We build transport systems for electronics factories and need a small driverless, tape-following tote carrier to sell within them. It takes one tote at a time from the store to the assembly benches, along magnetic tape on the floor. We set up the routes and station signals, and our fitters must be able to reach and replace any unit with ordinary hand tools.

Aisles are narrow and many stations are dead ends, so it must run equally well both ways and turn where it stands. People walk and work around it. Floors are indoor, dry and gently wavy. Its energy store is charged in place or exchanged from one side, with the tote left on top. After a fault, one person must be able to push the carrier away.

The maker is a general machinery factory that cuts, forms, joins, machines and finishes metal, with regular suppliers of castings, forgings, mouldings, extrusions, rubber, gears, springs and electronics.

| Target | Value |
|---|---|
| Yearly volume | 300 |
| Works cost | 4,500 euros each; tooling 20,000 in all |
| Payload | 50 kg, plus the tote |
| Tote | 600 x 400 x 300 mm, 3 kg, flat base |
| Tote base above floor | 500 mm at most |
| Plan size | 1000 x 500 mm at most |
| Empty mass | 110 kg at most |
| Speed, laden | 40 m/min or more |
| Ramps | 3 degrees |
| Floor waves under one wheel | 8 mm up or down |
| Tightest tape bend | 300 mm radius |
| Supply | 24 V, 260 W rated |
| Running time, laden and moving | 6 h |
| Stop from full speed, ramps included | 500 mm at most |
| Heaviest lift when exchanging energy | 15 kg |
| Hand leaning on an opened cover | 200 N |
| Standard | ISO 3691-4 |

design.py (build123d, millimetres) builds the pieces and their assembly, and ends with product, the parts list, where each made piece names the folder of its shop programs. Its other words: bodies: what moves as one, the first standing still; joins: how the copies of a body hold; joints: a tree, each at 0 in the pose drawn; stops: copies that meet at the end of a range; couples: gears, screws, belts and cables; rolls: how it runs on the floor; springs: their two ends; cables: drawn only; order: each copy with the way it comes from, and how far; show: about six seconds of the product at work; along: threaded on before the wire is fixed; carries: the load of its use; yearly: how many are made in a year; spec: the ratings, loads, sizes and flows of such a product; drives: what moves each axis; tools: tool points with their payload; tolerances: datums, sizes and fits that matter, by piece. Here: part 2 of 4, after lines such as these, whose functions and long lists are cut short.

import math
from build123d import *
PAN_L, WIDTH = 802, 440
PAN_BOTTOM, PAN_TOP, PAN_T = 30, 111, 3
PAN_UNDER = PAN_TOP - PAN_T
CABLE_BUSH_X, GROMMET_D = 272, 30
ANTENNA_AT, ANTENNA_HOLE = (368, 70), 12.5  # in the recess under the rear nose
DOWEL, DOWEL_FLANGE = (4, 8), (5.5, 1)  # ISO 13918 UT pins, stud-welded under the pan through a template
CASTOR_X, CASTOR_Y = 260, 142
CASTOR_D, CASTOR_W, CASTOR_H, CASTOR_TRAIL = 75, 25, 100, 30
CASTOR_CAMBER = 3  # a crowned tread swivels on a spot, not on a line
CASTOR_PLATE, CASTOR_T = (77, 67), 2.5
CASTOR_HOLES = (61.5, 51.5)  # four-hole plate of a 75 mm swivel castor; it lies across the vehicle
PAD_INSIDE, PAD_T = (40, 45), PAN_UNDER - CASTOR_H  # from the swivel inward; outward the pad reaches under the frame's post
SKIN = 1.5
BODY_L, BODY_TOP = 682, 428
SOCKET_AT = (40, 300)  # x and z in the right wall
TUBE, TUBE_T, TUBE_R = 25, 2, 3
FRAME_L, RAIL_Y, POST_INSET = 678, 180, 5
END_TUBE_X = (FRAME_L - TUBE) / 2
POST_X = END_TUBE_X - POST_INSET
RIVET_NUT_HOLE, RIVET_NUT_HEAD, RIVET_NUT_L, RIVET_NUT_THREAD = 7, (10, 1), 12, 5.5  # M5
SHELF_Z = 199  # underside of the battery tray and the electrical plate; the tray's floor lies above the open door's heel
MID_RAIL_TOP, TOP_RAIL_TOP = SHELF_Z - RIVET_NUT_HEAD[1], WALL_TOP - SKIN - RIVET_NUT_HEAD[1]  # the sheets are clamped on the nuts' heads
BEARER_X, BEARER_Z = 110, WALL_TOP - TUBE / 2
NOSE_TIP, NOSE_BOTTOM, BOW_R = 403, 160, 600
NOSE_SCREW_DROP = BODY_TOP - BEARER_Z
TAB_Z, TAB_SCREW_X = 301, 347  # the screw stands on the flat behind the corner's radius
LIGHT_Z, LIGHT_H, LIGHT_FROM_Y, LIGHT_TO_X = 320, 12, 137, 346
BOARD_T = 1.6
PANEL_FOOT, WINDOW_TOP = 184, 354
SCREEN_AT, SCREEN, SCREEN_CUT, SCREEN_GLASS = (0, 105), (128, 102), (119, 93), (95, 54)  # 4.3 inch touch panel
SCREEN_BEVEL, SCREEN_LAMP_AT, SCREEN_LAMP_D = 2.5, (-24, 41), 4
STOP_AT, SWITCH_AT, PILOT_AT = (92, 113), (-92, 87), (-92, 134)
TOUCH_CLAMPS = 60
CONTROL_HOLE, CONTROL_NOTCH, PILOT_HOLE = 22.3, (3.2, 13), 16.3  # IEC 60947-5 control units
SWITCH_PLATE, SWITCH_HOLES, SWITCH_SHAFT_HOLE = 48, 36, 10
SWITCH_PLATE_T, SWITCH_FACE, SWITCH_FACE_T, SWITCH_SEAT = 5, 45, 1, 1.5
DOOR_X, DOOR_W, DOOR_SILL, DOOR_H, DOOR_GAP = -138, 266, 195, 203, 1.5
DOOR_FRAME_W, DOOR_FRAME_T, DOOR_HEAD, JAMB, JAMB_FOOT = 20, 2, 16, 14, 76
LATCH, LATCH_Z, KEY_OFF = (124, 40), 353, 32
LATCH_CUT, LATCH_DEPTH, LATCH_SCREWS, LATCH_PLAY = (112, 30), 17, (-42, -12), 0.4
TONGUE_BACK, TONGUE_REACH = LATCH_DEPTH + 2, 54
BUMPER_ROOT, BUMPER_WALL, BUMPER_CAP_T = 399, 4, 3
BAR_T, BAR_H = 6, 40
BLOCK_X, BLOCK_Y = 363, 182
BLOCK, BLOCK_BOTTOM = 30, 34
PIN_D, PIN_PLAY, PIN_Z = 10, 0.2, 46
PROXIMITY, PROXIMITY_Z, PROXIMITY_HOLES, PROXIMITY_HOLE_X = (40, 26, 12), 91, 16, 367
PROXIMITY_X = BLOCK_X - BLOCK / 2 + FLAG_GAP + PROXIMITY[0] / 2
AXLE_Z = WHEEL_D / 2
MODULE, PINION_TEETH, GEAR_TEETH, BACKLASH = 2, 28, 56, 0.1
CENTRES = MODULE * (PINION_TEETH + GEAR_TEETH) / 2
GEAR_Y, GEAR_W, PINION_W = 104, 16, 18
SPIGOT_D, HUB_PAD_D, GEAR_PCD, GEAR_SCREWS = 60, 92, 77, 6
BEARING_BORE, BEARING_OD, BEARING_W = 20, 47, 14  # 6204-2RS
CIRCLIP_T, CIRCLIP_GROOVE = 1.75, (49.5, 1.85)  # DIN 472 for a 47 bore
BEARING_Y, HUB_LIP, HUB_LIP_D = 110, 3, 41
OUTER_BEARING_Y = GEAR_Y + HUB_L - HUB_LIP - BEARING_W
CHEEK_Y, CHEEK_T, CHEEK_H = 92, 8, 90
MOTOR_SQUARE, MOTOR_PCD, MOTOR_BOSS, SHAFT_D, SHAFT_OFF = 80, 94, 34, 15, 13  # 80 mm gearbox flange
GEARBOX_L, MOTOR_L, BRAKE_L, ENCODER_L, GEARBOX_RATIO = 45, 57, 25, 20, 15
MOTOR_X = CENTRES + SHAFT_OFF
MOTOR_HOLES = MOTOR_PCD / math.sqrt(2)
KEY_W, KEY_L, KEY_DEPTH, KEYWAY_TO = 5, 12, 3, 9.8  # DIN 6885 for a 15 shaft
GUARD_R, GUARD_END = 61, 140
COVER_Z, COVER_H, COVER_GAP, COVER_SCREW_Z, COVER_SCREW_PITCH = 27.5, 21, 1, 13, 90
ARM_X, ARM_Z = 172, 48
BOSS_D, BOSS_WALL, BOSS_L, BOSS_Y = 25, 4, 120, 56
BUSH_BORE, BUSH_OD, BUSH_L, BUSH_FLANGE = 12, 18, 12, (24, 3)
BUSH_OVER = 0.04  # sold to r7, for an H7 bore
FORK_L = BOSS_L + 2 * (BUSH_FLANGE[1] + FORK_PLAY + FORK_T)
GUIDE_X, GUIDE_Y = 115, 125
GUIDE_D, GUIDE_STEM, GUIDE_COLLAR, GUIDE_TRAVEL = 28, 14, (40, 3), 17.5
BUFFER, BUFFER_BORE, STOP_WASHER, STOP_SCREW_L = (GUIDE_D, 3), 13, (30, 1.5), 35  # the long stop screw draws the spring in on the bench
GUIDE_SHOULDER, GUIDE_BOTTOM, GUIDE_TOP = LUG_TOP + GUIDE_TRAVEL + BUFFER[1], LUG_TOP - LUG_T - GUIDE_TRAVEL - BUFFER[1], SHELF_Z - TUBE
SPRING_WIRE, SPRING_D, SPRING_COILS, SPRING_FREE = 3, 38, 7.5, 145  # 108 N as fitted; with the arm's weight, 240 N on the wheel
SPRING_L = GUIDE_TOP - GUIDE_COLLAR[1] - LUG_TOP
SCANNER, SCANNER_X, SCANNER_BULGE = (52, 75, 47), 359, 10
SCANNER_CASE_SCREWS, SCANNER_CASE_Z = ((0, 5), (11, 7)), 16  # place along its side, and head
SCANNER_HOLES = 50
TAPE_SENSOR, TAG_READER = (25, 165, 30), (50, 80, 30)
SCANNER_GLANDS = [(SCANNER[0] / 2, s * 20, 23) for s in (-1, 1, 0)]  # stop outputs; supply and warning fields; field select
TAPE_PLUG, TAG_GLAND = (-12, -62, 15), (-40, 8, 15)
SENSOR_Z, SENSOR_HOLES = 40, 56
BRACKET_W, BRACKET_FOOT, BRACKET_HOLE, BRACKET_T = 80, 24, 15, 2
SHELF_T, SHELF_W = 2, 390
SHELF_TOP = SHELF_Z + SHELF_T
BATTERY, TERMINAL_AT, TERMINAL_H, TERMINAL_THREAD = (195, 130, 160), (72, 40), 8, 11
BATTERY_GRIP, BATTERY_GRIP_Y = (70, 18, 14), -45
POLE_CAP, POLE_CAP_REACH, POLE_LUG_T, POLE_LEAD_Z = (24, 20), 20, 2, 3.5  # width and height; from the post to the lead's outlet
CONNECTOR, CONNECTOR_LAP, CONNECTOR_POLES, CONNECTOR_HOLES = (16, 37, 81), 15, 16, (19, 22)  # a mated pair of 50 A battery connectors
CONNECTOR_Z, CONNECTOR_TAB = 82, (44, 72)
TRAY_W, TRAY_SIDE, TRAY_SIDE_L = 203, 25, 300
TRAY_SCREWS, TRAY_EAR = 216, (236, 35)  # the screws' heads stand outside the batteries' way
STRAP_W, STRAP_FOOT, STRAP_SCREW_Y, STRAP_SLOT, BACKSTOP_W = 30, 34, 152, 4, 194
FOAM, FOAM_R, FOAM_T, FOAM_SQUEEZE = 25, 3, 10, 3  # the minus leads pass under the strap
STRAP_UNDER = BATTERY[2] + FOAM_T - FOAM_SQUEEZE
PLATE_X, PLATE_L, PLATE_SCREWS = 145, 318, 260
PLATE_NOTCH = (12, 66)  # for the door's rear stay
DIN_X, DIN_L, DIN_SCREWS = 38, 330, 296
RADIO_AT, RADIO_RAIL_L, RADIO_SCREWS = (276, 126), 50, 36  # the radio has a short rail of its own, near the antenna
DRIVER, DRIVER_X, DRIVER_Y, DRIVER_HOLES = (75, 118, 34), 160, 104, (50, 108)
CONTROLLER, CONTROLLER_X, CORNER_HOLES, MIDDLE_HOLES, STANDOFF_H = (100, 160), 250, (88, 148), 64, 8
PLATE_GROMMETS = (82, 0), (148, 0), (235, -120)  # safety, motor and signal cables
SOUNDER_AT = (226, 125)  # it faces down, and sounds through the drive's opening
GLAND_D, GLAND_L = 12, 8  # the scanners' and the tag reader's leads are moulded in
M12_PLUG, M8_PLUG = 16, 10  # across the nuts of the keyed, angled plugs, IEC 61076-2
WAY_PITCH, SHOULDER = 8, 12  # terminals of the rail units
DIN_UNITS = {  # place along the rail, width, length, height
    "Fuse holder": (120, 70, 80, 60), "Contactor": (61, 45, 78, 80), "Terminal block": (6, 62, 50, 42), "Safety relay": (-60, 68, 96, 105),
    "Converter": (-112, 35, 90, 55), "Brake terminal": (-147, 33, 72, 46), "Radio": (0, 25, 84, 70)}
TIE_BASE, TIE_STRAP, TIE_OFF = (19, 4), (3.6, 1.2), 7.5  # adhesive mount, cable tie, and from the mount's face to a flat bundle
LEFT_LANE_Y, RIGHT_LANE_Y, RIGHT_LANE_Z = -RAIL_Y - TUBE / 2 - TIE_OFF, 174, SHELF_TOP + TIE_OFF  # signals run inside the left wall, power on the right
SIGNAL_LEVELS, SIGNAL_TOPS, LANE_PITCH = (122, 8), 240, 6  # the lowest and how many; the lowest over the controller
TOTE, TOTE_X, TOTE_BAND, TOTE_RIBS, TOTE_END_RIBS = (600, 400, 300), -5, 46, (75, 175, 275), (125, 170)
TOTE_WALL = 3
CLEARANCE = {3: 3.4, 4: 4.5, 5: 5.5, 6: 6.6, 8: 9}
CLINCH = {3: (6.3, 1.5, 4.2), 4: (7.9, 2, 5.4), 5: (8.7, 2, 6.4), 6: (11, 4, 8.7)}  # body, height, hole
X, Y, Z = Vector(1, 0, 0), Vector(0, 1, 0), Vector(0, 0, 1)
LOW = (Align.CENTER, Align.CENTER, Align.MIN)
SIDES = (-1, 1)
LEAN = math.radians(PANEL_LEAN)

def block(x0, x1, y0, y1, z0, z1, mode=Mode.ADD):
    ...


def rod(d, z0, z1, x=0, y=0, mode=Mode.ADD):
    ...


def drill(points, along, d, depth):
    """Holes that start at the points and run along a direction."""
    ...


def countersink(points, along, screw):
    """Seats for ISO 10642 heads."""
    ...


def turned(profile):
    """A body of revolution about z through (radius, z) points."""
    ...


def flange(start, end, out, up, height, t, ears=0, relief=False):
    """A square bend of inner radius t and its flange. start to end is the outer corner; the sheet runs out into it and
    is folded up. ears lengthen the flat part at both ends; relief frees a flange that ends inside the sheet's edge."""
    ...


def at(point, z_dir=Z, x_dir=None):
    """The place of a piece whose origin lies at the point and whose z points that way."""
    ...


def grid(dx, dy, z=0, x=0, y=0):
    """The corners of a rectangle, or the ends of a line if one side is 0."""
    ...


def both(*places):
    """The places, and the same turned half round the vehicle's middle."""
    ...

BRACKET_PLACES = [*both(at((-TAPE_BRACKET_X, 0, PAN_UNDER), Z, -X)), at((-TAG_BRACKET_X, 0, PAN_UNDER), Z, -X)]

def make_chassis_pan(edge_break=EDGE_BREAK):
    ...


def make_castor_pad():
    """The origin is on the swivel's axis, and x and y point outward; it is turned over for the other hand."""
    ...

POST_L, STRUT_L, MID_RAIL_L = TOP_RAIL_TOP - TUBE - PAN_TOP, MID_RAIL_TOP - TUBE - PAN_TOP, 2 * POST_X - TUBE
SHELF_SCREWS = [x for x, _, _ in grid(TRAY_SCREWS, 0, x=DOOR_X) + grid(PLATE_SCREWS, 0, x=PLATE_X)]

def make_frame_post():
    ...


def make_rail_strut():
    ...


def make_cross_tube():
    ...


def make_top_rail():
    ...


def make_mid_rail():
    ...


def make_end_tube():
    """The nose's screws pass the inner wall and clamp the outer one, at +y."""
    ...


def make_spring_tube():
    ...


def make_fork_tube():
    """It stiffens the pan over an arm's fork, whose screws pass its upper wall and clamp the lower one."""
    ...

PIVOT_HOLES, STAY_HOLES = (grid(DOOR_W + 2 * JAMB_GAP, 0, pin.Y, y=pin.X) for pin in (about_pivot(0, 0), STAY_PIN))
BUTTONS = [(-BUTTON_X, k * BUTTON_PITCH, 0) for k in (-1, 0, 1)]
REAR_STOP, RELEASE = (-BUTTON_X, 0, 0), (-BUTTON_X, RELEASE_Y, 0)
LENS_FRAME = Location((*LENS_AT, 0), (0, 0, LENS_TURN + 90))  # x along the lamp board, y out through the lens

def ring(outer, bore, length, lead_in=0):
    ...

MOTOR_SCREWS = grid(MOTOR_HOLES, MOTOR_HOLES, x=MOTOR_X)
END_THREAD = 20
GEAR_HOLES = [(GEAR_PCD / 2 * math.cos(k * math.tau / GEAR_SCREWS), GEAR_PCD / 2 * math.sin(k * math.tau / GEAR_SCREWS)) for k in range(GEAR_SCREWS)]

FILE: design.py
def teeth(count, width):
    """A spur gear of 20 degree involute teeth on z = 0, with a tooth on +x."""
    pitch, pressure = MODULE * count / 2, math.radians(20)
    base, tip, root = pitch * math.cos(pressure), pitch + MODULE, pitch - 1.25 * MODULE
    involute = lambda a: math.tan(a) - a
    half = lambda r: math.pi / (2 * count) - BACKLASH / (2 * pitch) + involute(pressure) - involute(math.acos(min(base / r, 1)))
    polar = lambda r, a: (r * math.cos(a), r * math.sin(a))
    radii, step = [root + (tip - root) * k / 5 for k in range(6)], math.tau / count
    edges = []
    for a in (k * step for k in range(count)):
        rising, falling = [polar(r, a - half(r)) for r in radii], [polar(r, a + half(r)) for r in radii[::-1]]
        edges += [Edge.make_spline(rising), Edge.make_three_point_arc(rising[-1], polar(tip, a), falling[0]), Edge.make_spline(falling),
                  Edge.make_three_point_arc(falling[-1], polar(root, a + step / 2), polar(root, a + step - half(root)))]
    extrude(Face(Wire(edges)), amount=width, dir=Z)


def make_wheel_gear():
    holes = [(x, y, 0) for x, y in GEAR_HOLES]
    with BuildPart() as gear:
        teeth(GEAR_TEETH, GEAR_W)
        rod(SPIGOT_D, 0, GEAR_W, mode=Mode.SUBTRACT)
        chamfer(gear.edges().filter_by(lambda e: e.is_closed).sort_by(Axis.Z)[-1], 1)
        drill(holes, Z, CLEARANCE[6], GEAR_W)
        countersink(holes, Z, 6)
    return gear.part


def make_pinion():
    with BuildPart() as pinion:
        teeth(PINION_TEETH, PINION_W)
        rod(SHAFT_D, 0, PINION_W, mode=Mode.SUBTRACT)
        chamfer(pinion.edges().filter_by(lambda e: e.is_closed).sort_by(Axis.Z)[0], 0.5)
        block(0, KEYWAY_TO, -KEY_W / 2, KEY_W / 2, 0, PINION_W, Mode.SUBTRACT)
    return pinion.part


GUARD_ENDS = (-GUARD_R, GUARD_END)
COVER_SCREWS = [grid(0, COVER_SCREW_PITCH, COVER_SCREW_Z, x) for x in GUARD_ENDS]


def make_gear_guard():
    """A box with shut corners round both gears, which run in grease. It lies on the cheek under the motor's screws; the origin is the cheek's."""
    bend = 2 * SKIN
    with BuildPart() as guard:
        block(bend - GUARD_R, GUARD_END - bend, bend - GUARD_R, GUARD_R - bend, 0, SKIN)
        for s, x, screws in zip(SIDES, GUARD_ENDS, COVER_SCREWS):
            flange((bend - GUARD_R, s * GUARD_R, 0), (GUARD_END - bend, s * GUARD_R, 0), Y * s, Z, COVER_Z - SKIN, SKIN, ears=SKIN - 0.2)
            flange((x, bend - GUARD_R, 0), (x, GUARD_R - bend, 0), X * s, Z, COVER_Z - bend, SKIN, ears=bend)
            drill(screws, X * -s, CLINCH[3][2], SKIN)
        drill(MOTOR_SCREWS, Z, CLEARANCE[6], SKIN)
        drill([(0, 0, 0), (CENTRES, 0, 0)], Z, MOTOR_BOSS, SKIN)
    return guard.part


def make_gear_cover():
    """The guard's lid. It passes between gear and wheel, with a narrow gap round the hub, and goes on the hub before the gear."""
    with BuildPart() as cover:
        block(SKIN - GUARD_R, GUARD_END - SKIN, -GUARD_R, GUARD_R, COVER_Z - SKIN, COVER_Z)
        rod(HUB_PAD_D + 2 * COVER_GAP, 0, COVER_Z, mode=Mode.SUBTRACT)
        for s, x, screws in zip(SIDES, GUARD_ENDS, COVER_SCREWS):
            flange((x + s * SKIN, -GUARD_R, COVER_Z), (x + s * SKIN, GUARD_R, COVER_Z), X * s, -Z, COVER_H, SKIN)
            drill(screws, X * s, CLEARANCE[3], SKIN)
    return cover.part


def make_guide_post():
    """It seats and guides the spring, and ends the arm's travel. Its stem passes the lug with play, and takes none of the wheel's pull."""
    stem, r, collar = GUIDE_STEM / 2, GUIDE_D / 2, GUIDE_COLLAR[0] / 2
    length, shoulder = GUIDE_TOP - GUIDE_BOTTOM, GUIDE_SHOULDER - GUIDE_BOTTOM
    with BuildPart() as post:
        turned([(0, 0), (stem - 1, 0), (stem, 1), (stem, shoulder), (r - 0.5, shoulder), (r, shoulder + 0.5), (r, length - GUIDE_COLLAR[1]),
                (collar, length - GUIDE_COLLAR[1]), (collar, length - 0.5), (collar - 0.5, length), (0, length)])
        drill([(0, 0, 0)], Z, 8, STOP_SCREW_L + 1)
        drill([(0, 0, length)], -Z, 8, END_THREAD)
    return post.part


def make_buffer():
    return ring(BUFFER[0], BUFFER_BORE, BUFFER[1])


def make_drive_spring():
    return ring(SPRING_D, SPRING_D - 2 * SPRING_WIRE, SPRING_L)


# Brackets, battery tray and electrical plate

def make_sensor_bracket():
    """Hangs from the pan; the sensor sits on its -x face, in slots that set its height."""
    drop = PAN_UNDER - SENSOR_Z
    with BuildPart() as bracket:
        with BuildSketch(Plane.YZ):
            with Locations((0, -2 * BRACKET_T)):
                Rectangle(BRACKET_W, drop + 9, align=(Align.CENTER, Align.MAX))
            with Locations(*grid(SENSOR_HOLES, 0, y=-drop)):
                SlotCenterToCenter(8, CLEARANCE[4], rotation=90, mode=Mode.SUBTRACT)
        extrude(amount=BRACKET_T)
        flange((0, -BRACKET_W / 2, 0), (0, BRACKET_W / 2, 0), Z, X, BRACKET_FOOT, BRACKET_T)
        drill(grid(0, SENSOR_HOLES, x=BRACKET_HOLE), -Z, CLEARANCE[4], BRACKET_T)
    return bracket.part


PACK_HALF = BATTERY[1]
CONNECTOR_YS = [s * BATTERY[1] / 2 + TERMINAL_AT[1] - CONNECTOR_POLES / 2 for s in SIDES]  # each plus pole in line with its post
CONNECTOR_STUDS = [p for y in CONNECTOR_YS for p in grid(0, CONNECTOR_HOLES[0], CONNECTOR_Z - CONNECTOR_HOLES[1], TRAY_W / 2, y)]


def make_battery_tray():
    x = TRAY_W / 2
    with BuildPart() as tray:
        with BuildSketch() as floor:
            Rectangle(TRAY_W, SHELF_W)
            with Locations(*grid(0, SHELF_W - TRAY_EAR[1])):
                Rectangle(*TRAY_EAR)
            fillet(floor.vertices(), 4)
        extrude(amount=SHELF_T)
        for s in SIDES:
            flange((s * x, -TRAY_SIDE_L / 2, 0), (s * x, TRAY_SIDE_L / 2, 0), X * s, Z, TRAY_SIDE, SHELF_T, relief=True)
        for y in CONNECTOR_YS:
            block(x - SHELF_T, x, y - CONNECTOR_TAB[0] / 2, y + CONNECTOR_TAB[0] / 2, TRAY_SIDE, CONNECTOR_TAB[1])
        fillet(tray.edges().filter_by(Axis.X).group_by(Axis.Z)[-1], 5)
        drill(CONNECTOR_STUDS, -X, 3, SHELF_T)
        drill(grid(TRAY_SCREWS, 2 * RAIL_Y), Z, CLEARANCE[5], SHELF_T)
        drill([(0, -STRAP_SCREW_Y, 0)], Z, CLINCH[6][2], SHELF_T)
    return tray.part


def make_battery_backstop():
    with BuildPart() as stop:
        block(-BACKSTOP_W / 2, BACKSTOP_W / 2, 0, SHELF_T, 2 * SHELF_T, STRAP_UNDER + 12)
        fillet(stop.edges().filter_by(Axis.Y).group_by(Axis.Z)[-1], 10)
        flange((-BACKSTOP_W / 2, 0, 0), (BACKSTOP_W / 2, 0, 0), -Z, Y, STRAP_FOOT, SHELF_T)
        block(-STRAP_W / 2 - 0.5, STRAP_W / 2 + 0.5, 0, SHELF_T, STRAP_UNDER - 0.8, STRAP_UNDER + SHELF_T, Mode.SUBTRACT)
    return stop.part


def make_battery_strap():
    """Its tongue goes into the backstop's slot; it is pushed against the batteries, and a wing screw holds its foot behind the door."""
    x, y, top, bend = STRAP_W / 2, -PACK_HALF, STRAP_UNDER + SHELF_T, 2 * SHELF_T
    with BuildPart() as strap:
        block(-x, x, y - SHELF_T, y, bend, top - bend)
        flange((-x, y - SHELF_T, top), (x, y - SHELF_T, top), Z, Y, 2 * PACK_HALF + 14, SHELF_T)
        flange((-x, y, 0), (x, y, 0), -Z, -Y, STRAP_FOOT, SHELF_T)
        fillet(strap.edges().filter_by(Axis.Z).group_by(Axis.Y)[-1], 5)
        with BuildSketch():
            with Locations((0, -STRAP_SCREW_Y)):
                SlotCenterToCenter(STRAP_SLOT, CLEARANCE[6], rotation=90)
        extrude(amount=SHELF_T, mode=Mode.SUBTRACT)
    return strap.part


def make_strap_pad():
    with BuildPart() as pad:
        with BuildSketch():
            RectangleRounded(FOAM, FOAM, FOAM_R)
        extrude(amount=FOAM_T)
    return pad.part


DIN_HOLES = grid(0, DIN_SCREWS, x=DIN_X) + grid(RADIO_SCREWS, 0, 0, *RADIO_AT)
DRIVER_SCREWS = [p for s in SIDES for p in grid(*DRIVER_HOLES, x=DRIVER_X, y=s * DRIVER_Y)]
CONTROLLER_HOLES = grid(*CORNER_HOLES) + grid(MIDDLE_HOLES, 0)
STANDOFFS = [(CONTROLLER_X + x, y, 0) for x, y, _ in CONTROLLER_HOLES]


def make_electrical_plate():
    with BuildPart() as plate:
        with BuildSketch() as outline:
            with Locations((PLATE_X, 0)):
                Rectangle(PLATE_L, SHELF_W)
            with Locations((PLATE_X - PLATE_L / 2, -SHELF_W / 2)):
                Rectangle(*PLATE_NOTCH, align=Align.MIN, mode=Mode.SUBTRACT)
            fillet(outline.vertices(), 5)
        extrude(amount=SHELF_T)
        drill(grid(PLATE_SCREWS, 2 * RAIL_Y, x=PLATE_X), Z, CLEARANCE[5], SHELF_T)
        drill([(x, y, 0) for x, y in PLATE_GROMMETS], Z, GROMMET_D, SHELF_T)
        drill([(*SOUNDER_AT, 0)], Z, CONTROL_HOLE, SHELF_T)
        drill(DIN_HOLES + DRIVER_SCREWS, Z, CLINCH[4][2], SHELF_T)
        drill(STANDOFFS, Z, 4.2, SHELF_T)
    return plate.part


def make_controller_board():
    with BuildPart() as board:
        Box(*CONTROLLER, BOARD_T, align=LOW)
        drill(CONTROLLER_HOLES, Z, 3.2, BOARD_T)
    return board.part


# Standard parts

def screw(standard, d, length):
    """Its origin is the middle of the face that bears on the work, or of the top of a countersunk head."""
    r, lead = d / 2, min(0.12 * d, 0.6)
    shank = [(0, -length), (r - lead, -length), (r, lead - length)]
    if standard == "ISO4762":
        head, high, key = {3: 5.5, 4: 7, 5: 8.5, 6: 10, 8: 13}[d] / 2, d, {3: 2.5, 4: 3, 5: 4, 6: 5, 8: 6}[d]
        top = [(r, 0), (head, 0), (head, 0.9 * d), (head - 0.1 * d, d), (0, d)]
    elif standard == "ISO7380":
        head, high, key = {3: 5.7, 4: 7.6, 5: 9.5, 6: 10.5, 8: 14}[d] / 2, 0.55 * d, {3: 2, 4: 2.5, 5: 3, 6: 4, 8: 5}[d]
        top = [(r, 0), (head, 0), (head, 0.15 * high), (0.9 * head, 0.4 * high), (0.7 * head, 0.75 * high), (0.4 * head, high), (0, high)]
    else:
        high, key = 0, d - 2
        top = [(r, -0.62 * d), (1.12 * d, 0), (0, 0)]
    with BuildPart() as piece:
        turned(shank + top)
        with BuildSketch(Plane.XY.offset(high)):
            RegularPolygon(key / 2, 6, major_radius=False)
        extrude(amount=-0.4 * d, mode=Mode.SUBTRACT)
    return piece.part


def clinch_nut(d):
    body, high, hole = CLINCH[d]
    with BuildPart() as nut:
        turned([(d / 2, -0.9), (hole / 2, -0.9), (hole / 2, 0), (body / 2, 0), (body / 2, high), (d / 2, high)])
    return nut.part


def make_rivet_nut():
    # Drawn without the collar that setting folds behind the wall
    (head, high), r, end, neck = RIVET_NUT_HEAD, RIVET_NUT_HOLE / 2 - 0.05, -RIVET_NUT_L, RIVET_NUT_THREAD - RIVET_NUT_L
    with BuildPart() as nut:
        turned([(2.5, end), (r - 0.4, end), (r, end + 0.4), (r, 0), (head / 2, 0), (head / 2, high), (2.8, high), (2.8, neck), (2.5, neck)])
    return nut.part


def make_dowel():
    with BuildPart() as pin:
        rod(DOWEL_FLANGE[0], -DOWEL_FLANGE[1], 0)
        rod(DOWEL[0], -DOWEL[1], 0)
        chamfer(pin.edges().sort_by(Axis.Z)[0], 0.5)
    return pin.part


def make_connector_stud():
    with BuildPart() as stud:
        rod(3, 0, 25)
        chamfer(stud.edges().sort_by(Axis.Z)[-1], 0.35)
    return stud.part


def make_connector_nut():
    with BuildPart() as nut:
        with BuildSketch():
            RegularPolygon(5.5 / 2, 6, major_radius=False)
        extrude(amount=2.4)
        rod(5, 2.4, 4)
        rod(3, 0, 4, mode=Mode.SUBTRACT)
    return nut.part


def e_clip(groove, outer, t):
    with BuildPart() as clip:
        rod(outer, 0, t)
        rod(groove, 0, t, mode=Mode.SUBTRACT)
        block(0, outer, -0.42 * groove, 0.42 * groove, 0, t, Mode.SUBTRACT)
    return clip.part


def make_circlip():
    with BuildPart() as clip:
        with BuildSketch():
            Circle(CIRCLIP_GROOVE[0] / 2)
            with Locations((0.8, 0)):
                Circle(21.1, mode=Mode.SUBTRACT)
            with Locations((21.3, 6), (21.3, -6)):
                Circle(2.6)
                Circle(1.25, mode=Mode.SUBTRACT)
            with Locations((22, 0)):
                Rectangle(10, 8, mode=Mode.SUBTRACT)
        extrude(amount=CIRCLIP_T)
    return clip.part


def make_bearing_inner():
    return ring(28.6, BEARING_BORE, BEARING_W, 0.3)


def make_bearing_outer():
    with BuildPart() as outer:
        r = BEARING_OD / 2
        turned([(14.4, 0.3), (19.5, 0.3), (19.5, 0), (r - 0.3, 0), (r, 0.3), (r, BEARING_W - 0.3), (r - 0.3, BEARING_W),
                (19.5, BEARING_W), (19.5, BEARING_W - 0.3), (14.4, BEARING_W - 0.3)])
    return outer.part


def make_arm_bush():
    with BuildPart() as bush:
        rod(BUSH_OD + BUSH_OVER, BUSH_FLANGE[1] - BUSH_L, 0)
        rod(BUSH_FLANGE[0], 0, BUSH_FLANGE[1])
        rod(BUSH_BORE, -BUSH_L, BUSH_L, mode=Mode.SUBTRACT)
        rims = bush.edges().filter_by(GeomType.CIRCLE).group_by(Axis.Z)
        chamfer(rims[0] + rims[-1], 0.4)
    return bush.part


def make_key():
    with BuildPart() as key:
        with BuildSketch():
            SlotOverall(KEY_L, KEY_W)
        extrude(amount=KEY_W)
    return key.part


def make_wing_screw():
    with BuildPart() as wing:
        turned([(0, -10), (2.4, -10), (3, -9.4), (3, 0), (6.5, 0), (5.5, 8), (0, 8)])
        for s in SIDES:
            with BuildSketch(Plane.XZ):
                SlotCenterPoint((s * 7.5, 9), (s * 11, 11.5), 11)
            extrude(amount=1.5, both=True)
    return wing.part


def make_grommet():
    bore, rim, lip = 24, 37, 2.2
    with BuildPart() as piece:
        rod(rim, 0, lip)
        rod(rim, -SHELF_T - lip, -SHELF_T)
        fillet(piece.edges().filter_by(GeomType.CIRCLE), 0.4 * lip)
        rod(GROMMET_D, -SHELF_T, 0)
        rod(bore, -SHELF_T - lip, lip, mode=Mode.SUBTRACT)
    return piece.part


def make_cable_bush():
    r = GROMMET_D / 2
    with BuildPart() as bush:
        turned([(r - 2.5, 1.5), (r + 2, 1.5), (r + 2, 0), (r - 0.1, 0), (r - 0.1, -PAN_T), (r + 0.5, -PAN_T), (r - 0.6, -9), (r - 1.6, -9), (r - 1.6, 0), (r - 2.5, 0)])
        with Locations((0, 0, -9)):  # slits between its locking fingers
            with PolarLocations(r, 8):
                Box(6, 2, 9, align=LOW, mode=Mode.SUBTRACT)
    return bush.part


def cable_tie(span, thick, off):
    """On its mount, closed round a bundle that runs along x, so far above the face."""
    (base, high), (wide, t) = TIE_BASE, TIE_STRAP
    with BuildPart() as tie:
        Box(base, base, high, align=LOW)
        block(-wide, wide, -3, 3, high, off)
        with BuildSketch(Plane.YZ):
            with Locations((0, off)):
                RectangleRounded(span + 2 * t, thick + 2 * t, thick / 2 + t - 0.1)
        extrude(amount=wide / 2, both=True)
        with BuildSketch(Plane.YZ):
            with Locations((0, off)):
                RectangleRounded(span, thick, thick / 2 - 0.1)
        extrude(amount=wide, both=True, mode=Mode.SUBTRACT)
    return tie.part


def gland(point, along):
    with Locations(at(point, along) * Pos(0, 0, -1)):
        Cylinder(GLAND_D / 2, GLAND_L + 1, align=LOW)


def plug_outlet(point, along, out, d):
    return Vector(point) + along * 1.5 * d + out * 1.8 * d


def plug(point, along, out, d):
    """An angled plug on its socket, drawn as part of the unit; the lead leaves it that way out."""
    with Locations(at(point, along) * Pos(0, 0, -2)):
        Cylinder(d / 2, 2 * d + 2, align=LOW)
    with Locations(at(plug_outlet(point, along, out, d), -out)):
        Cylinder(0.4 * d, 1.8 * d, align=LOW)


CASTOR_AXLE_Z, CASTOR_CROWN = CASTOR_D / 2 - CASTOR_H, -11.5


def make_castor_plate():
    with BuildPart() as plate:
        with BuildSketch():
            RectangleRounded(*CASTOR_PLATE, 6)
        extrude(amount=-CASTOR_T)
        drill(grid(*CASTOR_HOLES), -Z, 8.2, CASTOR_T)
        turned([(0, -CASTOR_T), (18, -CASTOR_T), (23, -6.5), (5, -6.5), (5, -14.2), (7.4, -14.2), (4.8, -16.6), (0, -16.6)])  # upper race and king pin
    return plate.part


def make_castor_fork():
    with BuildPart() as fork:
        with BuildSketch(Plane.YZ):
            with Locations((0, CASTOR_CROWN - CASTOR_H)):
                RectangleRounded(32 + 2 * CASTOR_T, 2 * CASTOR_H, 6)
                RectangleRounded(32, 2 * (CASTOR_H - CASTOR_T), 3.5, mode=Mode.SUBTRACT)
        extrude(amount=CASTOR_D, both=True)
        with BuildSketch(Plane.XZ):
            Polygon((-25, CASTOR_CROWN), (-CASTOR_TRAIL - 10, CASTOR_AXLE_Z), (-CASTOR_TRAIL + 7, CASTOR_AXLE_Z - 7),
                    (25, CASTOR_CROWN - 9), (25, CASTOR_CROWN), align=None)
            with Locations((-CASTOR_TRAIL, CASTOR_AXLE_Z)):
                Circle(10.5)
        extrude(amount=CASTOR_D, both=True, mode=Mode.INTERSECT)
        turned([(0, CASTOR_CROWN), (25, CASTOR_CROWN), (23, -6.6), (0, -6.6)])  # lower race
        rod(10.2, -20, 0, mode=Mode.SUBTRACT)
        with BuildSketch(Plane.XZ):
            with Locations((-CASTOR_TRAIL, CASTOR_AXLE_Z)):
                Circle(4)
        extrude(amount=24.9, both=True)
        for s in SIDES:  # bolt head and nut
            with BuildSketch(Plane((-CASTOR_TRAIL, s * (16 + CASTOR_T), CASTOR_AXLE_Z), X, Y * s)):
                RegularPolygon(6.5, 6, major_radius=False)
            extrude(amount=5)
    return fork.part


def make_castor_wheel():
    r, half = CASTOR_D / 2, CASTOR_W / 2
    side = [(r - CASTOR_CAMBER, half), (28.5, half), (28.5, half - 0.75), (24.75, half - 0.75), (24.75, 5), (9.2, 5), (9.2, 15.8), (4.1, 15.8)]
    with BuildPart() as wheel:
        with BuildSketch(Plane((-CASTOR_TRAIL, 0, CASTOR_AXLE_Z))):
            with BuildLine():
                web = Polyline(*side, *[(x, -y) for x, y in side[::-1]])
                ThreePointArc(web @ 1, (r, 0), web @ 0)
            make_face()
        revolve(axis=Axis((-CASTOR_TRAIL, 0, CASTOR_AXLE_Z), Y))
    return wheel.part


# The gearmotor: z = 0 is its flange, and the motor's axis is z

MOTOR_END = -GEARBOX_L - MOTOR_L
BRAKE_END = MOTOR_END - BRAKE_L
MOTOR_PLUGS = [((-38, 0, MOTOR_END + 22), -X, Y, M12_PLUG),  # the three phases: M12, L-coded, 16 A
               ((-23, 0, BRAKE_END + 9), -X, Y, M8_PLUG),  # the brake: M8, 3 A
               ((-20, 0, BRAKE_END - 9), -X, Y, M12_PLUG)]  # Hall sensors and encoder: M12, 12 poles
SHAFT_SHOULDER = GEAR_Y - CHEEK_Y - (PINION_W - GEAR_W) / 2
SHAFT_END = SHAFT_SHOULDER + PINION_W - 0.5


def make_gearbox():
    with BuildPart() as case:
        with BuildSketch():
            RectangleRounded(MOTOR_SQUARE, MOTOR_SQUARE, 5)
        extrude(amount=-GEARBOX_L)
        rod(MOTOR_BOSS - 0.04, 0, CHEEK_T - 1, -SHAFT_OFF)
        rod(62, -GEARBOX_L + 6, -18, mode=Mode.SUBTRACT)  # gear room
        rod(20.1, -18, CHEEK_T, -SHAFT_OFF, mode=Mode.SUBTRACT)
        rod(10.1, -GEARBOX_L, -GEARBOX_L + 6, mode=Mode.SUBTRACT)
        drill(grid(MOTOR_HOLES, MOTOR_HOLES), -Z, 6, 16)
    return case.part


def make_gearbox_shaft():
    with BuildPart() as shaft:
        turned([(0, -36), (9.5, -36), (9.5, -28), (15, -28), (15, -18.1), (10, -18.1), (10, SHAFT_SHOULDER), (SHAFT_D / 2, SHAFT_SHOULDER),
                (SHAFT_D / 2, SHAFT_END - 0.5), (SHAFT_D / 2 - 0.5, SHAFT_END), (0, SHAFT_END)])
        with BuildSketch(Plane((SHAFT_D / 2 - KEY_DEPTH, 0, SHAFT_SHOULDER + PINION_W / 2), Z, X)):
            SlotOverall(KEY_L, KEY_W)
        extrude(amount=KEY_W, mode=Mode.SUBTRACT)
        drill([(0, 0, SHAFT_END)], -Z, 5, 13)
    return shaft.part


def make_motor_stator():
    with BuildPart() as stator:
        with BuildSketch(Plane.XY.offset(-GEARBOX_L)):
            RectangleRounded(MOTOR_SQUARE, MOTOR_SQUARE, 5)
        extrude(amount=-8)
        rod(76, MOTOR_END, -GEARBOX_L)
        chamfer(stator.edges().group_by(Axis.Z)[0], 3)
        plug(*MOTOR_PLUGS[0])
        rod(41, MOTOR_END + 10, -GEARBOX_L - 10, mode=Mode.SUBTRACT)
        rod(10.1, MOTOR_END, -GEARBOX_L, mode=Mode.SUBTRACT)
    return stator.part


def make_motor_rotor():
    with BuildPart() as rotor:
        rod(5, -GEARBOX_L, -29)  # cut as the first pinion
        rod(10, MOTOR_END, -GEARBOX_L + 5)
        rod(40, MOTOR_END + 10.1, -GEARBOX_L - 10.1)
        rod(6, BRAKE_END - 12, MOTOR_END)
    return rotor.part


def make_brake_body():
    with BuildPart() as brake:
        rod(46, BRAKE_END, MOTOR_END - 4.2)
        with Locations((0, 0, MOTOR_END - 2.5)):
            with PolarLocations(20, 3):
                Cylinder(2.5, 5)
        plug(*MOTOR_PLUGS[1])
        rod(11.5, BRAKE_END, MOTOR_END, mode=Mode.SUBTRACT)
    return brake.part


def make_brake_disc():
    with BuildPart() as disc:
        rod(33, MOTOR_END - 4.1, MOTOR_END - 0.1)
        rod(10.5, MOTOR_END - 8, MOTOR_END - 0.1)
        rod(6, MOTOR_END - 8, MOTOR_END, mode=Mode.SUBTRACT)
    return disc.part


def make_encoder():
    with BuildPart() as encoder:
        rod(40, BRAKE_END - ENCODER_L, BRAKE_END)
        chamfer(encoder.edges().group_by(Axis.Z)[0], 2)
        plug(*MOTOR_PLUGS[2])
        rod(6.2, BRAKE_END - 13, BRAKE_END, mode=Mode.SUBTRACT)
    return encoder.part


# Controls: z = 0 is the panel's outer face

def make_touch_panel():
    with BuildPart() as case:
        with BuildSketch():
            RectangleRounded(*SCREEN, 3)
        extrude(amount=6)
        chamfer(case.edges().group_by(Axis.Z)[-1], 1.5)
        with BuildSketch(Plane.XY.offset(6)):  # a bevel slopes down to the glass
            Rectangle(*[side + 2 * SCREEN_BEVEL for side in SCREEN_GLASS])
        extrude(amount=-1.5, taper=70, mode=Mode.SUBTRACT)
        block(-SCREEN_GLASS[0] / 2, SCREEN_GLASS[0] / 2, -SCREEN_GLASS[1] / 2, SCREEN_GLASS[1] / 2, 3, 6, Mode.SUBTRACT)
        drill([(*SCREEN_LAMP_AT, 6)], -Z, SCREEN_LAMP_D, 1.5)  # power lamp
        for s in SIDES:
            block(-SCREEN[0] / 2, SCREEN[0] / 2, s * 33, s * 33.8, 5.5, 6, Mode.SUBTRACT)
        with BuildSketch():
            RectangleRounded(SCREEN_CUT[0] - 1, SCREEN_CUT[1] - 1, 2)
        extrude(amount=-28)
        block(-16, 16, -26, -14, -33, -28)  # D-sub socket
        for x, y, _ in grid(TOUCH_CLAMPS, SCREEN_CUT[1] - 1):  # slots for the clamps' hooks
            block(x - 5, x + 5, y - 3, y + 3, -20, -16, Mode.SUBTRACT)
    return case.part


def make_touch_glass():
    with BuildPart() as glass:
        block(-SCREEN_GLASS[0] / 2, SCREEN_GLASS[0] / 2, -SCREEN_GLASS[1] / 2, SCREEN_GLASS[1] / 2, 3, 5)
    return glass.part


def make_touch_clamp():
    edge = SCREEN_CUT[1] / 2 - 0.5
    with BuildPart() as clamp:
        block(-7, 7, edge, edge + 8, -20, -14)
        block(-4.9, 4.9, edge - 2.5, edge, -20, -16.1)
        rod(4, -24, -SKIN, y=edge + 4.5)
    return clamp.part


STOP_RISE, STOP_TRAVEL, LEGEND_T = 39, 5, 0.5


def make_stop_body():
    with BuildPart() as body:
        rod(29.5, 0, 11)
        fillet(body.edges().group_by(Axis.Z)[-1], 1.2)
        rod(22, -13, 0)
        rod(18.3, 5, 11, mode=Mode.SUBTRACT)
    return body.part

def make_stop_head():
    with BuildPart() as head:
        rod(40, STOP_RISE - 19, STOP_RISE)
        fillet(head.edges().group_by(Axis.Z)[-1], 8)
        fillet(head.edges().group_by(Axis.Z)[0], 1.5)
        rod(18, 5 + STOP_TRAVEL, STOP_RISE - 2)
    return head.part


def make_stop_contacts():
    with BuildPart() as contacts:
        block(-14.5, 14.5, -14.5, 14.5, -19, -13)
        for s in SIDES:
            block(s * 0.2, s * 10, -19, 19, -47, -19)
    return contacts.part


RELEASE_RIM, RELEASE_TALL, RELEASE_DEPTH, RELEASE_BLOCKS = 9, 42, 45, (10, 30)  # pitch of the three contact blocks, and of each one's two terminals


def make_release_body():
    with BuildPart() as body:
        rod(30, 0, RELEASE_RIM)
        chamfer(body.edges().group_by(Axis.Z)[-1], 1.5)
        rod(22, -13, 0)
        block(-1.5, 1.5, 10, 12.7, -SKIN, 0)  # lug for the hole's notch
        rod(19.3, 2, RELEASE_RIM, mode=Mode.SUBTRACT)
    return body.part


def make_release_key():
    with BuildPart() as key:
        rod(19, 2.1, RELEASE_RIM + 1.5)
        chamfer(key.edges().group_by(Axis.Z)[-1], 0.6)
        block(-1, 1, -4, 4, RELEASE_RIM, RELEASE_TALL - 12)
        with BuildSketch(Plane.YZ):
            with Locations((0, RELEASE_TALL - 10)):
                RectangleRounded(24, 20, 7)
            with Locations((0, RELEASE_TALL - 5)):
                Circle(2.5, mode=Mode.SUBTRACT)
        extrude(amount=1, both=True)
    return key.part


def make_release_contacts():
    with BuildPart() as contacts:
        block(-15, 15, -17, 17, -20, -13)
        with Locations((0, 0, -RELEASE_DEPTH)):
            with GridLocations(RELEASE_BLOCKS[0], 0, 3, 1):
                Box(RELEASE_BLOCKS[0] - 0.4, 40, RELEASE_DEPTH - 20, align=LOW)
    return contacts.part


NUT_GRIP = 2  # the panel that a unit's nut is drawn for


def ring_nut(outer=29, d=22, high=6):
    with BuildPart() as nut:
        with BuildSketch(Plane.XY.offset(-NUT_GRIP)):
            Circle(outer / 2)
            Circle(d / 2, mode=Mode.SUBTRACT)
            with PolarLocations(outer / 2, 12):  # finger grips
                Circle(outer / 20, mode=Mode.SUBTRACT)
        extrude(amount=-high)
    return nut.part


def panel_nut(flats, d, high):
    with BuildPart() as nut:
        with BuildSketch(Plane.XY.offset(-NUT_GRIP)):
            RegularPolygon(flats / 2, 6, major_radius=False)
            Circle(d / 2, mode=Mode.SUBTRACT)
        extrude(amount=-high)
    return nut.part


PILOT_DEPTH, SOUNDER_DEPTH, SOCKET_DEPTH, SOCKET_POLES, ANTENNA_STUD = 36, 38, 30, 4.5, 14
SOCKET_CONTACTS = [*grid(2 * SOCKET_POLES, 0), (0, -SOCKET_POLES, 0)]  # minus, plus, interlock
BUTTON_DEPTH, BUTTON_TABS, BUTTON_TRAVEL = 37, 4.75, 2.5


def make_pilot_lamp():
    with BuildPart() as lamp:
        rod(18, 0, 9)
        fillet(lamp.edges().group_by(Axis.Z)[-1], 2.7)
        rod(20, 0, 2.25)
        rod(16, -PILOT_DEPTH, 0)
    return lamp.part


def make_sounder():
    with BuildPart() as sounder:
        rod(29, 0, 8)
        chamfer(sounder.edges().group_by(Axis.Z)[-1], 2)
        with Locations((0, 0, 8)):
            with PolarLocations(7, 6):
                Cylinder(1.2, 6, mode=Mode.SUBTRACT)
        rod(22, -20, 0)
        rod(19, -SOUNDER_DEPTH, -20)
    return sounder.part


def make_button_body():
    with BuildPart() as body:
        rod(22, 0, 2)
        chamfer(body.edges().sort_by(Axis.Z)[-1], 0.8)
        rod(19, -16, 0)
        rod(17, -30, -16)
        rod(14.7, -0.6 - BUTTON_TRAVEL, 2, mode=Mode.SUBTRACT)
        for x in (-BUTTON_TABS, 0, BUTTON_TABS):
            block(x - 0.25, x + 0.25, -1.4, 1.4, -BUTTON_DEPTH, -30)
    return body.part


def make_button_top():
    with BuildPart() as top:
        rod(14.5, -0.5, 2.3)
        fillet(top.edges().sort_by(Axis.Z)[-1], 0.25)
    return top.part


def make_switch_plate():
    with BuildPart() as plate:
        with BuildSketch():
            RectangleRounded(SWITCH_PLATE, SWITCH_PLATE, 4)
        extrude(amount=SWITCH_PLATE_T)
        fillet(plate.edges().group_by(Axis.Z)[-1], 1)
        with BuildSketch(Plane.XY.offset(SWITCH_PLATE_T)):
            RectangleRounded(SWITCH_FACE, SWITCH_FACE, 2.5)
        extrude(amount=-SWITCH_FACE_T, mode=Mode.SUBTRACT)
        rod(8, 0, SWITCH_PLATE_T, mode=Mode.SUBTRACT)
        drill(grid(SWITCH_HOLES, SWITCH_HOLES), Z, 4.2, SWITCH_PLATE_T)
        drill(grid(SWITCH_HOLES, SWITCH_HOLES, SWITCH_SEAT), Z, 8, SWITCH_PLATE_T)
    return plate.part


def make_switch_face():
    """It clips into the plate's rim, over the screws."""
    with BuildPart() as face:
        with BuildSketch(Plane.XY.offset(SWITCH_PLATE_T)):
            RectangleRounded(SWITCH_FACE, SWITCH_FACE, 2.5)
            Circle(4, mode=Mode.SUBTRACT)
        extrude(amount=-SWITCH_FACE_T)
    return face.part


def make_switch_body():
    with BuildPart() as body:
        with BuildSketch(Plane.XY.offset(-SKIN)):
            RectangleRounded(43, 43, 3)
        extrude(amount=-18)
        block(-21.5, 21.5, -20, 20, -32, -18)
        rod(6, -7, 0, mode=Mode.SUBTRACT)
        drill(grid(SWITCH_HOLES, SWITCH_HOLES, -SKIN), -Z, 4, 12)
    return body.part


def make_switch_knob():
    with BuildPart() as knob:
        with BuildSketch(Plane.XY.offset(10)):
            SlotOverall(36, 9, rotation=90)
        extrude(amount=21, taper=3)
        fillet(knob.edges().group_by(Axis.Z)[-1], 1.5)
        turned([(0, -6.5), (2.9, -6.5), (2.9, 5.1), (16, 5.1), (15, 12), (0, 12)])
    return knob.part


def make_charge_socket():
    """Its contacts lie sunk in the insert, where no finger or tool can bridge them. The third is opened by the plug, and stops the drive."""
    with BuildPart() as socket:
        turned([(0, -25), (10, -25), (10, -13), (11, -13), (11, 0), (13, 0), (13, 0.7), (12.2, 1.5), (9.5, 1.5), (9.5, -12), (8, -12), (8, 0), (0, 0)])
        drill(SOCKET_CONTACTS, -Z, 2.6, 12)
        for x, y, _ in SOCKET_CONTACTS:
            rod(3, -SOCKET_DEPTH, -25, x, y)
    return socket.part


def make_antenna():
    with BuildPart() as antenna:
        rod(40, 0, 14)
        fillet(antenna.edges().group_by(Axis.Z)[-1], 6)
        rod(12, -ANTENNA_STUD, 0)
    return antenna.part


LATCH_PROUD = 3


def make_latch_body():
    with BuildPart() as body:
        with BuildSketch():
            SlotOverall(*LATCH)
        extrude(amount=LATCH_PROUD)
        chamfer(body.edges().group_by(Axis.Z)[-1], 1.5)
        with BuildSketch():
            SlotOverall(LATCH_CUT[0] - 0.6, LATCH_CUT[1] - 0.6)
        extrude(amount=-LATCH_DEPTH)
        with BuildSketch(Plane.XY.offset(LATCH_PROUD)):  # finger well round the grip
            SlotOverall(98, 25)
            with Locations((-8, 0)):
                RectangleRounded(50, 21, 4, mode=Mode.SUBTRACT)
        extrude(amount=-6, mode=Mode.SUBTRACT)
        rod(16.2, -LATCH_DEPTH, LATCH_PROUD, KEY_OFF, mode=Mode.SUBTRACT)
        drill([(x, 0, -LATCH_DEPTH) for x in LATCH_SCREWS], Z, 4, 9)
    return body.part


def make_latch_clamp():
    with BuildPart() as clamp:
        with BuildSketch(Plane.XY.offset(-SKIN)):
            SlotOverall(LATCH_CUT[0] + 6, LATCH_CUT[1] + 6)
        extrude(amount=SKIN - LATCH_DEPTH - 1.5)
        with BuildSketch():
            SlotOverall(LATCH_CUT[0] + 3, LATCH_CUT[1] + 3)
        extrude(amount=-LATCH_DEPTH, mode=Mode.SUBTRACT)
        rod(17, -LATCH_DEPTH - 2, 0, KEY_OFF, mode=Mode.SUBTRACT)
        drill([(x, 0, -LATCH_DEPTH) for x in LATCH_SCREWS], -Z, CLEARANCE[4], 2)
    return clamp.part


def make_latch_barrel():
    with BuildPart() as barrel:
        rod(16, -LATCH_DEPTH - 2, -2.9)
        rod(20, -2.9, LATCH_PROUD)
        block(-1, 1, -5, 5, -2, LATCH_PROUD, Mode.SUBTRACT)
        block(-4, 4, -4, 4, -LATCH_DEPTH - 4.5, -LATCH_DEPTH - 2)
    return barrel.part


def make_latch_tongue():
    back = -TONGUE_BACK
    with BuildPart() as tongue:
        rod(19, back - 2, back)
        block(-9, 9, 0, TONGUE_REACH, back - 2, back)
        fillet(tongue.edges().filter_by(Axis.Z).group_by(Axis.Y)[-1], 4)
        block(-4, 4, -4, 4, back - 2, back, Mode.SUBTRACT)
    return tongue.part


# Sensors and electrical units

def make_scanner():
    with BuildPart() as scanner:
        with BuildSketch():
            RectangleRounded(*SCANNER[:2], 2)
        extrude(amount=SCANNER[2])
        drill(grid(0, SCANNER_HOLES), Z, 4, 10)
        for point in SCANNER_GLANDS:
            gland(point, X)
        for x, head in SCANNER_CASE_SCREWS:
            for s in SIDES:
                seat = Vector(x, s * SCANNER[1] / 2, SCANNER_CASE_Z)
                with Locations(at(seat, Y * s)):
                    Cone(head / 2, 0.4 * head, 0.3 * head, align=LOW)
                with BuildSketch(Plane(seat, X, Y * s)):
                    RegularPolygon(0.2 * head, 6)
                extrude(amount=head, mode=Mode.SUBTRACT)
    return scanner.part


def make_scanner_window():
    x, y = -SCANNER[0] / 2, SCANNER[1] / 2 - 2
    with BuildPart() as window:
        with BuildSketch(Plane.XY.offset(2)):
            with BuildLine():
                ThreePointArc((x, -y), (x - SCANNER_BULGE, 0), (x, y))
                Line((x, y), (x, -y))
            make_face()
        extrude(amount=SCANNER[2] - 4, dir=Z)
    return window.part


def floor_sensor(size):
    Box(*size, align=(Align.MAX, Align.CENTER, Align.CENTER))
    chamfer(edges(), 1.5)
    drill(grid(0, SENSOR_HOLES), -X, 4, 10)


def make_tape_sensor():
    with BuildPart() as sensor:
        floor_sensor(TAPE_SENSOR)
        plug(TAPE_PLUG, Z, X, M12_PLUG)
    return sensor.part


def make_tag_reader():
    with BuildPart() as reader:
        floor_sensor(TAG_READER)
        gland(TAG_GLAND, Z)
    return reader.part


def make_proximity_switch():
    with BuildPart() as switch:
        Box(*PROXIMITY, align=LOW)
        chamfer(switch.edges().filter_by(Axis.X), 0.5)
        drill(grid(0, PROXIMITY_HOLES, x=PROXIMITY_X - PROXIMITY_HOLE_X), Z, 3.2, PROXIMITY[2])
    return switch.part


POSTS = grid(2 * TERMINAL_AT[0], 0, BATTERY[2] + TERMINAL_H, y=TERMINAL_AT[1])  # minus and plus, M6


def make_battery():
    long, wide, high = BATTERY
    with BuildPart() as battery:
        with BuildSketch():
            RectangleRounded(long, wide, 6)
        extrude(amount=high)
        fillet(battery.edges().group_by(Axis.Z)[-1], 3)
        with BuildSketch(Plane.XY.offset(high - 22)):  # seam under the lid
            Rectangle(long, wide)
            RectangleRounded(long - 2, wide - 2, 5, mode=Mode.SUBTRACT)
        extrude(amount=2, mode=Mode.SUBTRACT)
        with BuildSketch(Plane.XY.offset(high)):  # grip, toward the door
            with Locations((0, BATTERY_GRIP_Y)):
                RectangleRounded(*BATTERY_GRIP[:2], 5)
        extrude(amount=-BATTERY_GRIP[2], mode=Mode.SUBTRACT)
        for x, y, z in POSTS:
            rod(16, high, z, x, y)
        drill(POSTS, -Z, 6, TERMINAL_THREAD)
    return battery.part


def make_pole_cap():
    """A lug in its insulating case, over a battery's post, whose top is z = 0. The screw's head lies sunk in it."""
    wide, high = POLE_CAP
    with BuildPart() as case:
        with BuildSketch(Plane.XY.offset(0.5 - TERMINAL_H)):
            Circle(wide / 2)
            Rectangle(POLE_CAP_REACH, wide - 4, align=(Align.MIN, Align.CENTER))
        extrude(amount=high)
        chamfer(case.edges().group_by(Axis.Z)[-1], 1)
        rod(17, -TERMINAL_H, 0, mode=Mode.SUBTRACT)
        rod(CLEARANCE[6], 0, POLE_LUG_T, mode=Mode.SUBTRACT)
        rod(11.5, POLE_LUG_T, high, mode=Mode.SUBTRACT)
    return case.part


def make_connector_half():
    """Both halves are alike, and lap each other about z = 0."""
    thick, wide, long = CONNECTOR
    with BuildPart() as half:
        block(-thick / 2, thick / 2, -wide / 2, wide / 2, -long / 2, -CONNECTOR_LAP / 2)
        block(-thick / 2, 0, -wide / 2, wide / 2, -CONNECTOR_LAP / 2, CONNECTOR_LAP / 2)
        chamfer(half.edges().filter_by(Axis.Z).filter_by(lambda e: abs(e.center().X) > 1), 1.5)
        drill(grid(0, CONNECTOR_HOLES[0], -CONNECTOR_HOLES[1], -thick / 2), X, CLEARANCE[3], thick)
        drill(grid(0, CONNECTOR_POLES, -long / 2), Z, 9, 3)
    return half.part


def din_rail(length, screws):
    with BuildPart() as rail:  # EN 60715 TH35 x 7.5
        block(-17.5, 17.5, -length / 2, length / 2, 6.5, 7.5)
        block(-13.5, 13.5, -length / 2, length / 2, 0, 7.5)
        block(-12.5, 12.5, -length / 2, length / 2, 1, 7.5, Mode.SUBTRACT)
        drill(grid(0, screws), Z, CLEARANCE[4], 1)
    return rail.part


def way_at(name, row, way):
    """A rail unit's terminal: rows -1 and 1 are its front and rear shoulders, -2 and 2 its upper tier; ways count to the right of its middle."""
    _, _, long, high = DIN_UNITS[name]
    upper = abs(row) - 1
    return math.copysign(long / 2 - WAY_PITCH * (1 + 2 * upper), row), way * WAY_PITCH, high - SHOULDER * (1 - upper)


def din_unit(name, rows=SIDES):
    """A case with two terminal shoulders, and a foot that snaps under the rail's flanges."""
    _, wide, long, high = DIN_UNITS[name]
    y, ways = wide / 2, wide // WAY_PITCH
    with BuildPart() as unit:
        block(-long / 2, long / 2, -y, y, 7.5, high - SHOULDER)
        block(2 * WAY_PITCH - long / 2, long / 2 - 2 * WAY_PITCH, -y, y, high - SHOULDER, high)
        chamfer(unit.edges().filter_by(Axis.Y).group_by(Axis.Z)[-1], 2)
        for s in SIDES:
            block(s * 17.6, s * 19, -y, y, 3, 7.5)
            block(s * 16.9, s * 19, -y, y, 4.5, 6.45)
        drill([way_at(name, row, k - (ways - 1) / 2) for row in rows for k in range(ways)], -Z, 6.5, 3)
    return unit.part


def make_motor_driver():
    wide, long, high = DRIVER
    with BuildPart() as driver:
        block(-wide / 2, wide / 2, -long / 2, long / 2, 0, 3)
        block(-wide / 2, wide / 2, 10 - long / 2, long / 2 - 10, 3, high)
        for k in range(6):  # heat sink
            block(4 + 5.5 * k, 7 + 5.5 * k, -long / 2, long / 2, high - 10, high, Mode.SUBTRACT)
        block(-wide / 2 + 4, -wide / 2 + 16, -42, 42, high, high + 8)  # plug-in terminals
        drill(grid(*DRIVER_HOLES), Z, CLEARANCE[4], 3)
    return driver.part


def make_tote():
    long, wide, high = TOTE
    band, foot = high - TOTE_BAND, 9

    def slab(inset, z, radius=14):
        with BuildSketch(Plane.XY.offset(z)) as outline:
            RectangleRounded(long - 2 * inset, wide - 2 * inset, radius)
        return outline.sketch

    with BuildPart() as ribs:
        for x in TOTE_RIBS:
            for s in SIDES:
                block(s * x - 4, s * x + 4, -wide / 2, wide / 2, foot, high)
        for y in TOTE_END_RIBS:
            for s in SIDES:
                block(-long / 2, long / 2, s * y - 3, s * y + 3, foot, high)
        for k in range(-2, 3):  # over the grips
            block(-long / 2, long / 2, 25 * k - 1.5, 25 * k + 1.5, band, high)
        for x, y, z in grid(long - 36, wide - 36, band - 4):  # across the band's corners
            with Locations(Pos(x, y, z) * Rot(0, 0, math.copysign(45, x * y))):
                Box(40, 4, high - z, align=LOW)
        loft([slab(7, foot), slab(2, high)], mode=Mode.INTERSECT)
    with BuildPart() as tote:
        loft([slab(18, 0), slab(12, high)])
        add(ribs.part)
        for inset, z, t in ((0, high - 4, 4), (2, band - 4, 4), (5, foot - 3, 4)):
            extrude(slab(inset, z), amount=t)
        block(3 - long / 2, long / 2 - 3, -60, 60, band - 12, band - 2)  # grips
        loft([slab(18 + TOTE_WALL, TOTE_WALL + 1, 11), slab(12 + TOTE_WALL, high, 11)], mode=Mode.SUBTRACT)
    return tote.part


# Where the groups of pieces stand

FLIP, UPRIGHT, ACROSS = Rot(180, 0, 0), Rot(0, 90, 0), Rot(0, 0, 90)
QUARTERS = [turn * flip for turn in both(Location()) for flip in (Location(), FLIP)]  # front left, front right, rear right, rear left
CROSS_TUBES = [Pos(p) * ACROSS * FLIP for p in grid(2 * POST_X, 0, NOSE_BOTTOM + NOSE_SCREW_DROP) + grid(2 * BEARER_X, 0, BEARER_Z)]  # between the posts, and under the deck
CASTORS = [Pos(p) for p in grid(2 * CASTOR_X, 2 * CASTOR_Y, CASTOR_H)]
TRAILING = Rot(0, 0, 180)
DRIVE_SIDES = both(at((0, -CHEEK_Y, AXLE_Z), -Y))
MOTORS = [side * Pos(MOTOR_X, 0, 0) for side in DRIVE_SIDES]
SHAFTS = [side * Pos(CENTRES, 0, 0) * Rot(0, 0, 180 / PINION_TEETH) for side in DRIVE_SIDES]
HUBS = [side * Pos(0, 0, GEAR_Y - CHEEK_Y) for side in DRIVE_SIDES]
GUARDS = [side * Pos(0, 0, CHEEK_T) for side in DRIVE_SIDES]
BEARINGS = [hub * Pos(0, 0, y - GEAR_Y) for hub in HUBS for y in (BEARING_Y, OUTER_BEARING_Y)]
GUIDES = both(Pos(-GUIDE_X, -GUIDE_Y, 0))
BOSSES = both(at((ARM_X, -BOSS_Y, ARM_Z), -Y))
ARM_PINS = [boss * Pos(0, 0, -FORK_L / 2) for boss in BOSSES]
COVER_PLACES = [guard * at(p, X * s) for guard in GUARDS for s, screws in zip(SIDES, COVER_SCREWS) for p in screws]
BUMPER_PINS = both(*[at((BAR_T - BUMPER_ROOT, s * BLOCK_Y, PIN_Z), X) for s in SIDES])
BLOCKS = both(*[Pos(-BLOCK_X, s * BLOCK_Y, 0) for s in SIDES])
PROXIMITIES = both(*[at((-PROXIMITY_X, s * (BLOCK_Y - BLOCK / 2), PROXIMITY_Z), Y * -s) for s in SIDES])
FLOOR_SENSORS = [place * Pos(0, 0, SENSOR_Z - PAN_UNDER) for place in BRACKET_PLACES]
SCANNERS = both(Pos(-SCANNER_X, 0, PAN_TOP))
CORNERS = [Pos(0, 0, LIGHT_Z) * quarter for quarter in QUARTERS]
LAMP_BOARDS = [corner * LENS_FRAME * at((0, -BOARD_T, 0), Y) for corner in CORNERS]
TABS = [Pos(0, 0, TAB_Z) * quarter * Pos(-BODY_L / 2, SKIN - WIDTH / 2, 0) for quarter in QUARTERS]
CAPS = both(Pos(0, 0, BODY_TOP))
PANEL_NORMAL, PANEL_UP = Vector(-math.cos(LEAN), 0, math.sin(LEAN)), Vector(math.sin(LEAN), 0, math.cos(LEAN))
PANEL = at((SKIN - NOSE_TIP, 0, PANEL_FOOT), PANEL_NORMAL, -Y)
SCREEN_PLACE, STOP_PLACE, SWITCH_PLACE, PILOT_PLACE = (PANEL * Pos(p) for p in (SCREEN_AT, STOP_AT, SWITCH_AT, PILOT_AT))
STOP_PLACES = [STOP_PLACE, CAPS[1] * Pos(REAR_STOP)]
STOP_SEATS = [place * Pos(0, 0, LEGEND_T) for place in STOP_PLACES]
BUTTON_PLACES, RELEASE_PLACE = [CAPS[0] * Pos(p) for p in BUTTONS], CAPS[1] * Pos(RELEASE)
DOOR = Pos(DOOR_X, -WIDTH / 2, DOOR_SILL)
PIVOTS, STAYS = ([DOOR * at(Vector(hole) + X * s * DOOR_FRAME_T, X * -s) for s, hole in zip(SIDES, holes)] for holes in (PIVOT_HOLES, STAY_HOLES))
LATCH_PLACE = at((DOOR_X, -WIDTH / 2, LATCH_Z), -Y)
KEY_PLACE = LATCH_PLACE * Pos(KEY_OFF, 0, 0)
SOCKET_PLACE = at((SOCKET_AT[0], WIDTH / 2, SOCKET_AT[1]), Y)
ANTENNA_PLACE = Pos(*ANTENNA_AT, PAN_TOP)
SOUNDER_PLACE = Pos(*SOUNDER_AT, SHELF_Z) * FLIP
SHELF, TRAY = Pos(0, 0, SHELF_TOP), Pos(DOOR_X, 0, SHELF_TOP)
BATTERIES = [TRAY * Pos(0, s * BATTERY[1] / 2, 0) for s in SIDES]
CONNECTORS = [Pos(DOOR_X + TRAY_W / 2 + CONNECTOR[0] / 2, y, SHELF_Z + CONNECTOR_Z) for y in CONNECTOR_YS]
CONTROLLER_PLACE = Pos(CONTROLLER_X, 0, SHELF_Z + STANDOFF_H)
MAIN_RAIL, RADIO_RAIL = SHELF * Pos(DIN_X, 0, 0), SHELF * Pos(RADIO_AT) * ACROSS
SHELF_HOLES = [(x, s * RAIL_Y, 0) for s in SIDES for x in SHELF_SCREWS]
LANE_SPAN = SIGNAL_LEVELS[1] * LANE_PITCH
LANE_TIES = [at(p, -Y) for p in grid(2 * ARM_X, 0, SIGNAL_LEVELS[0] + (LANE_SPAN - LANE_PITCH) / 2, y=LEFT_LANE_Y + TIE_OFF)]


def on_rail(name):
    return (RADIO_RAIL if name == "Radio" else MAIN_RAIL) * Pos(0, DIN_UNITS[name][0], 0)


def behind(place, t):
    """The place of a panel unit's nut, run up to a panel of that thickness."""
    return place * Pos(0, 0, NUT_GRIP - t)


def put(piece, places):
    return [place * piece for place in places]


def within(places, points, turn=Location()):
    """The points, in each of the places."""
    return [place * Pos(p) * turn for place in places for p in points]


if __name__ == "__main__":
    assembly = Compound(children=[
        Location() * make_chassis_pan(),  # Chassis pan-1
        *put(make_castor_pad(), [Pos(0, 0, PAN_UNDER - PAD_T / 2) * quarter * Pos(CASTOR_X, CASTOR_Y, 0) for quarter in QUARTERS]),  # Castor pad
        *put(make_frame_post(), [Pos(p) * UPRIGHT for p in grid(2 * POST_X, 2 * RAIL_Y, PAN_TOP + POST_L / 2)]),  # Frame post
        *put(make_rail_strut(), [Pos(p) * UPRIGHT for p in grid(2 * ARM_X, 2 * RAIL_Y, PAN_TOP + STRUT_L / 2)]),  # Rail strut
        *put(make_mid_rail(), [Pos(p) for p in grid(0, 2 * RAIL_Y, MID_RAIL_TOP - TUBE / 2)]),  # Mid rail
        *put(make_top_rail(), [Pos(p) for p in grid(0, 2 * RAIL_Y, TOP_RAIL_TOP - TUBE / 2)]),  # Top rail
        *put(make_end_tube(), both(Pos(-END_TUBE_X, 0, BEARER_Z) * ACROSS)),  # End tube
        *put(make_spring_tube(), both(Pos(-GUIDE_X, 0, SHELF_Z - TUBE / 2) * ACROSS)),  # Spring tube
        *put(make_cross_tube(), CROSS_TUBES),  # Cross tube
        *put(make_fork_tube(), both(Pos(ARM_X, 0, PAN_TOP + TUBE / 2) * ACROSS)),  # Fork tube
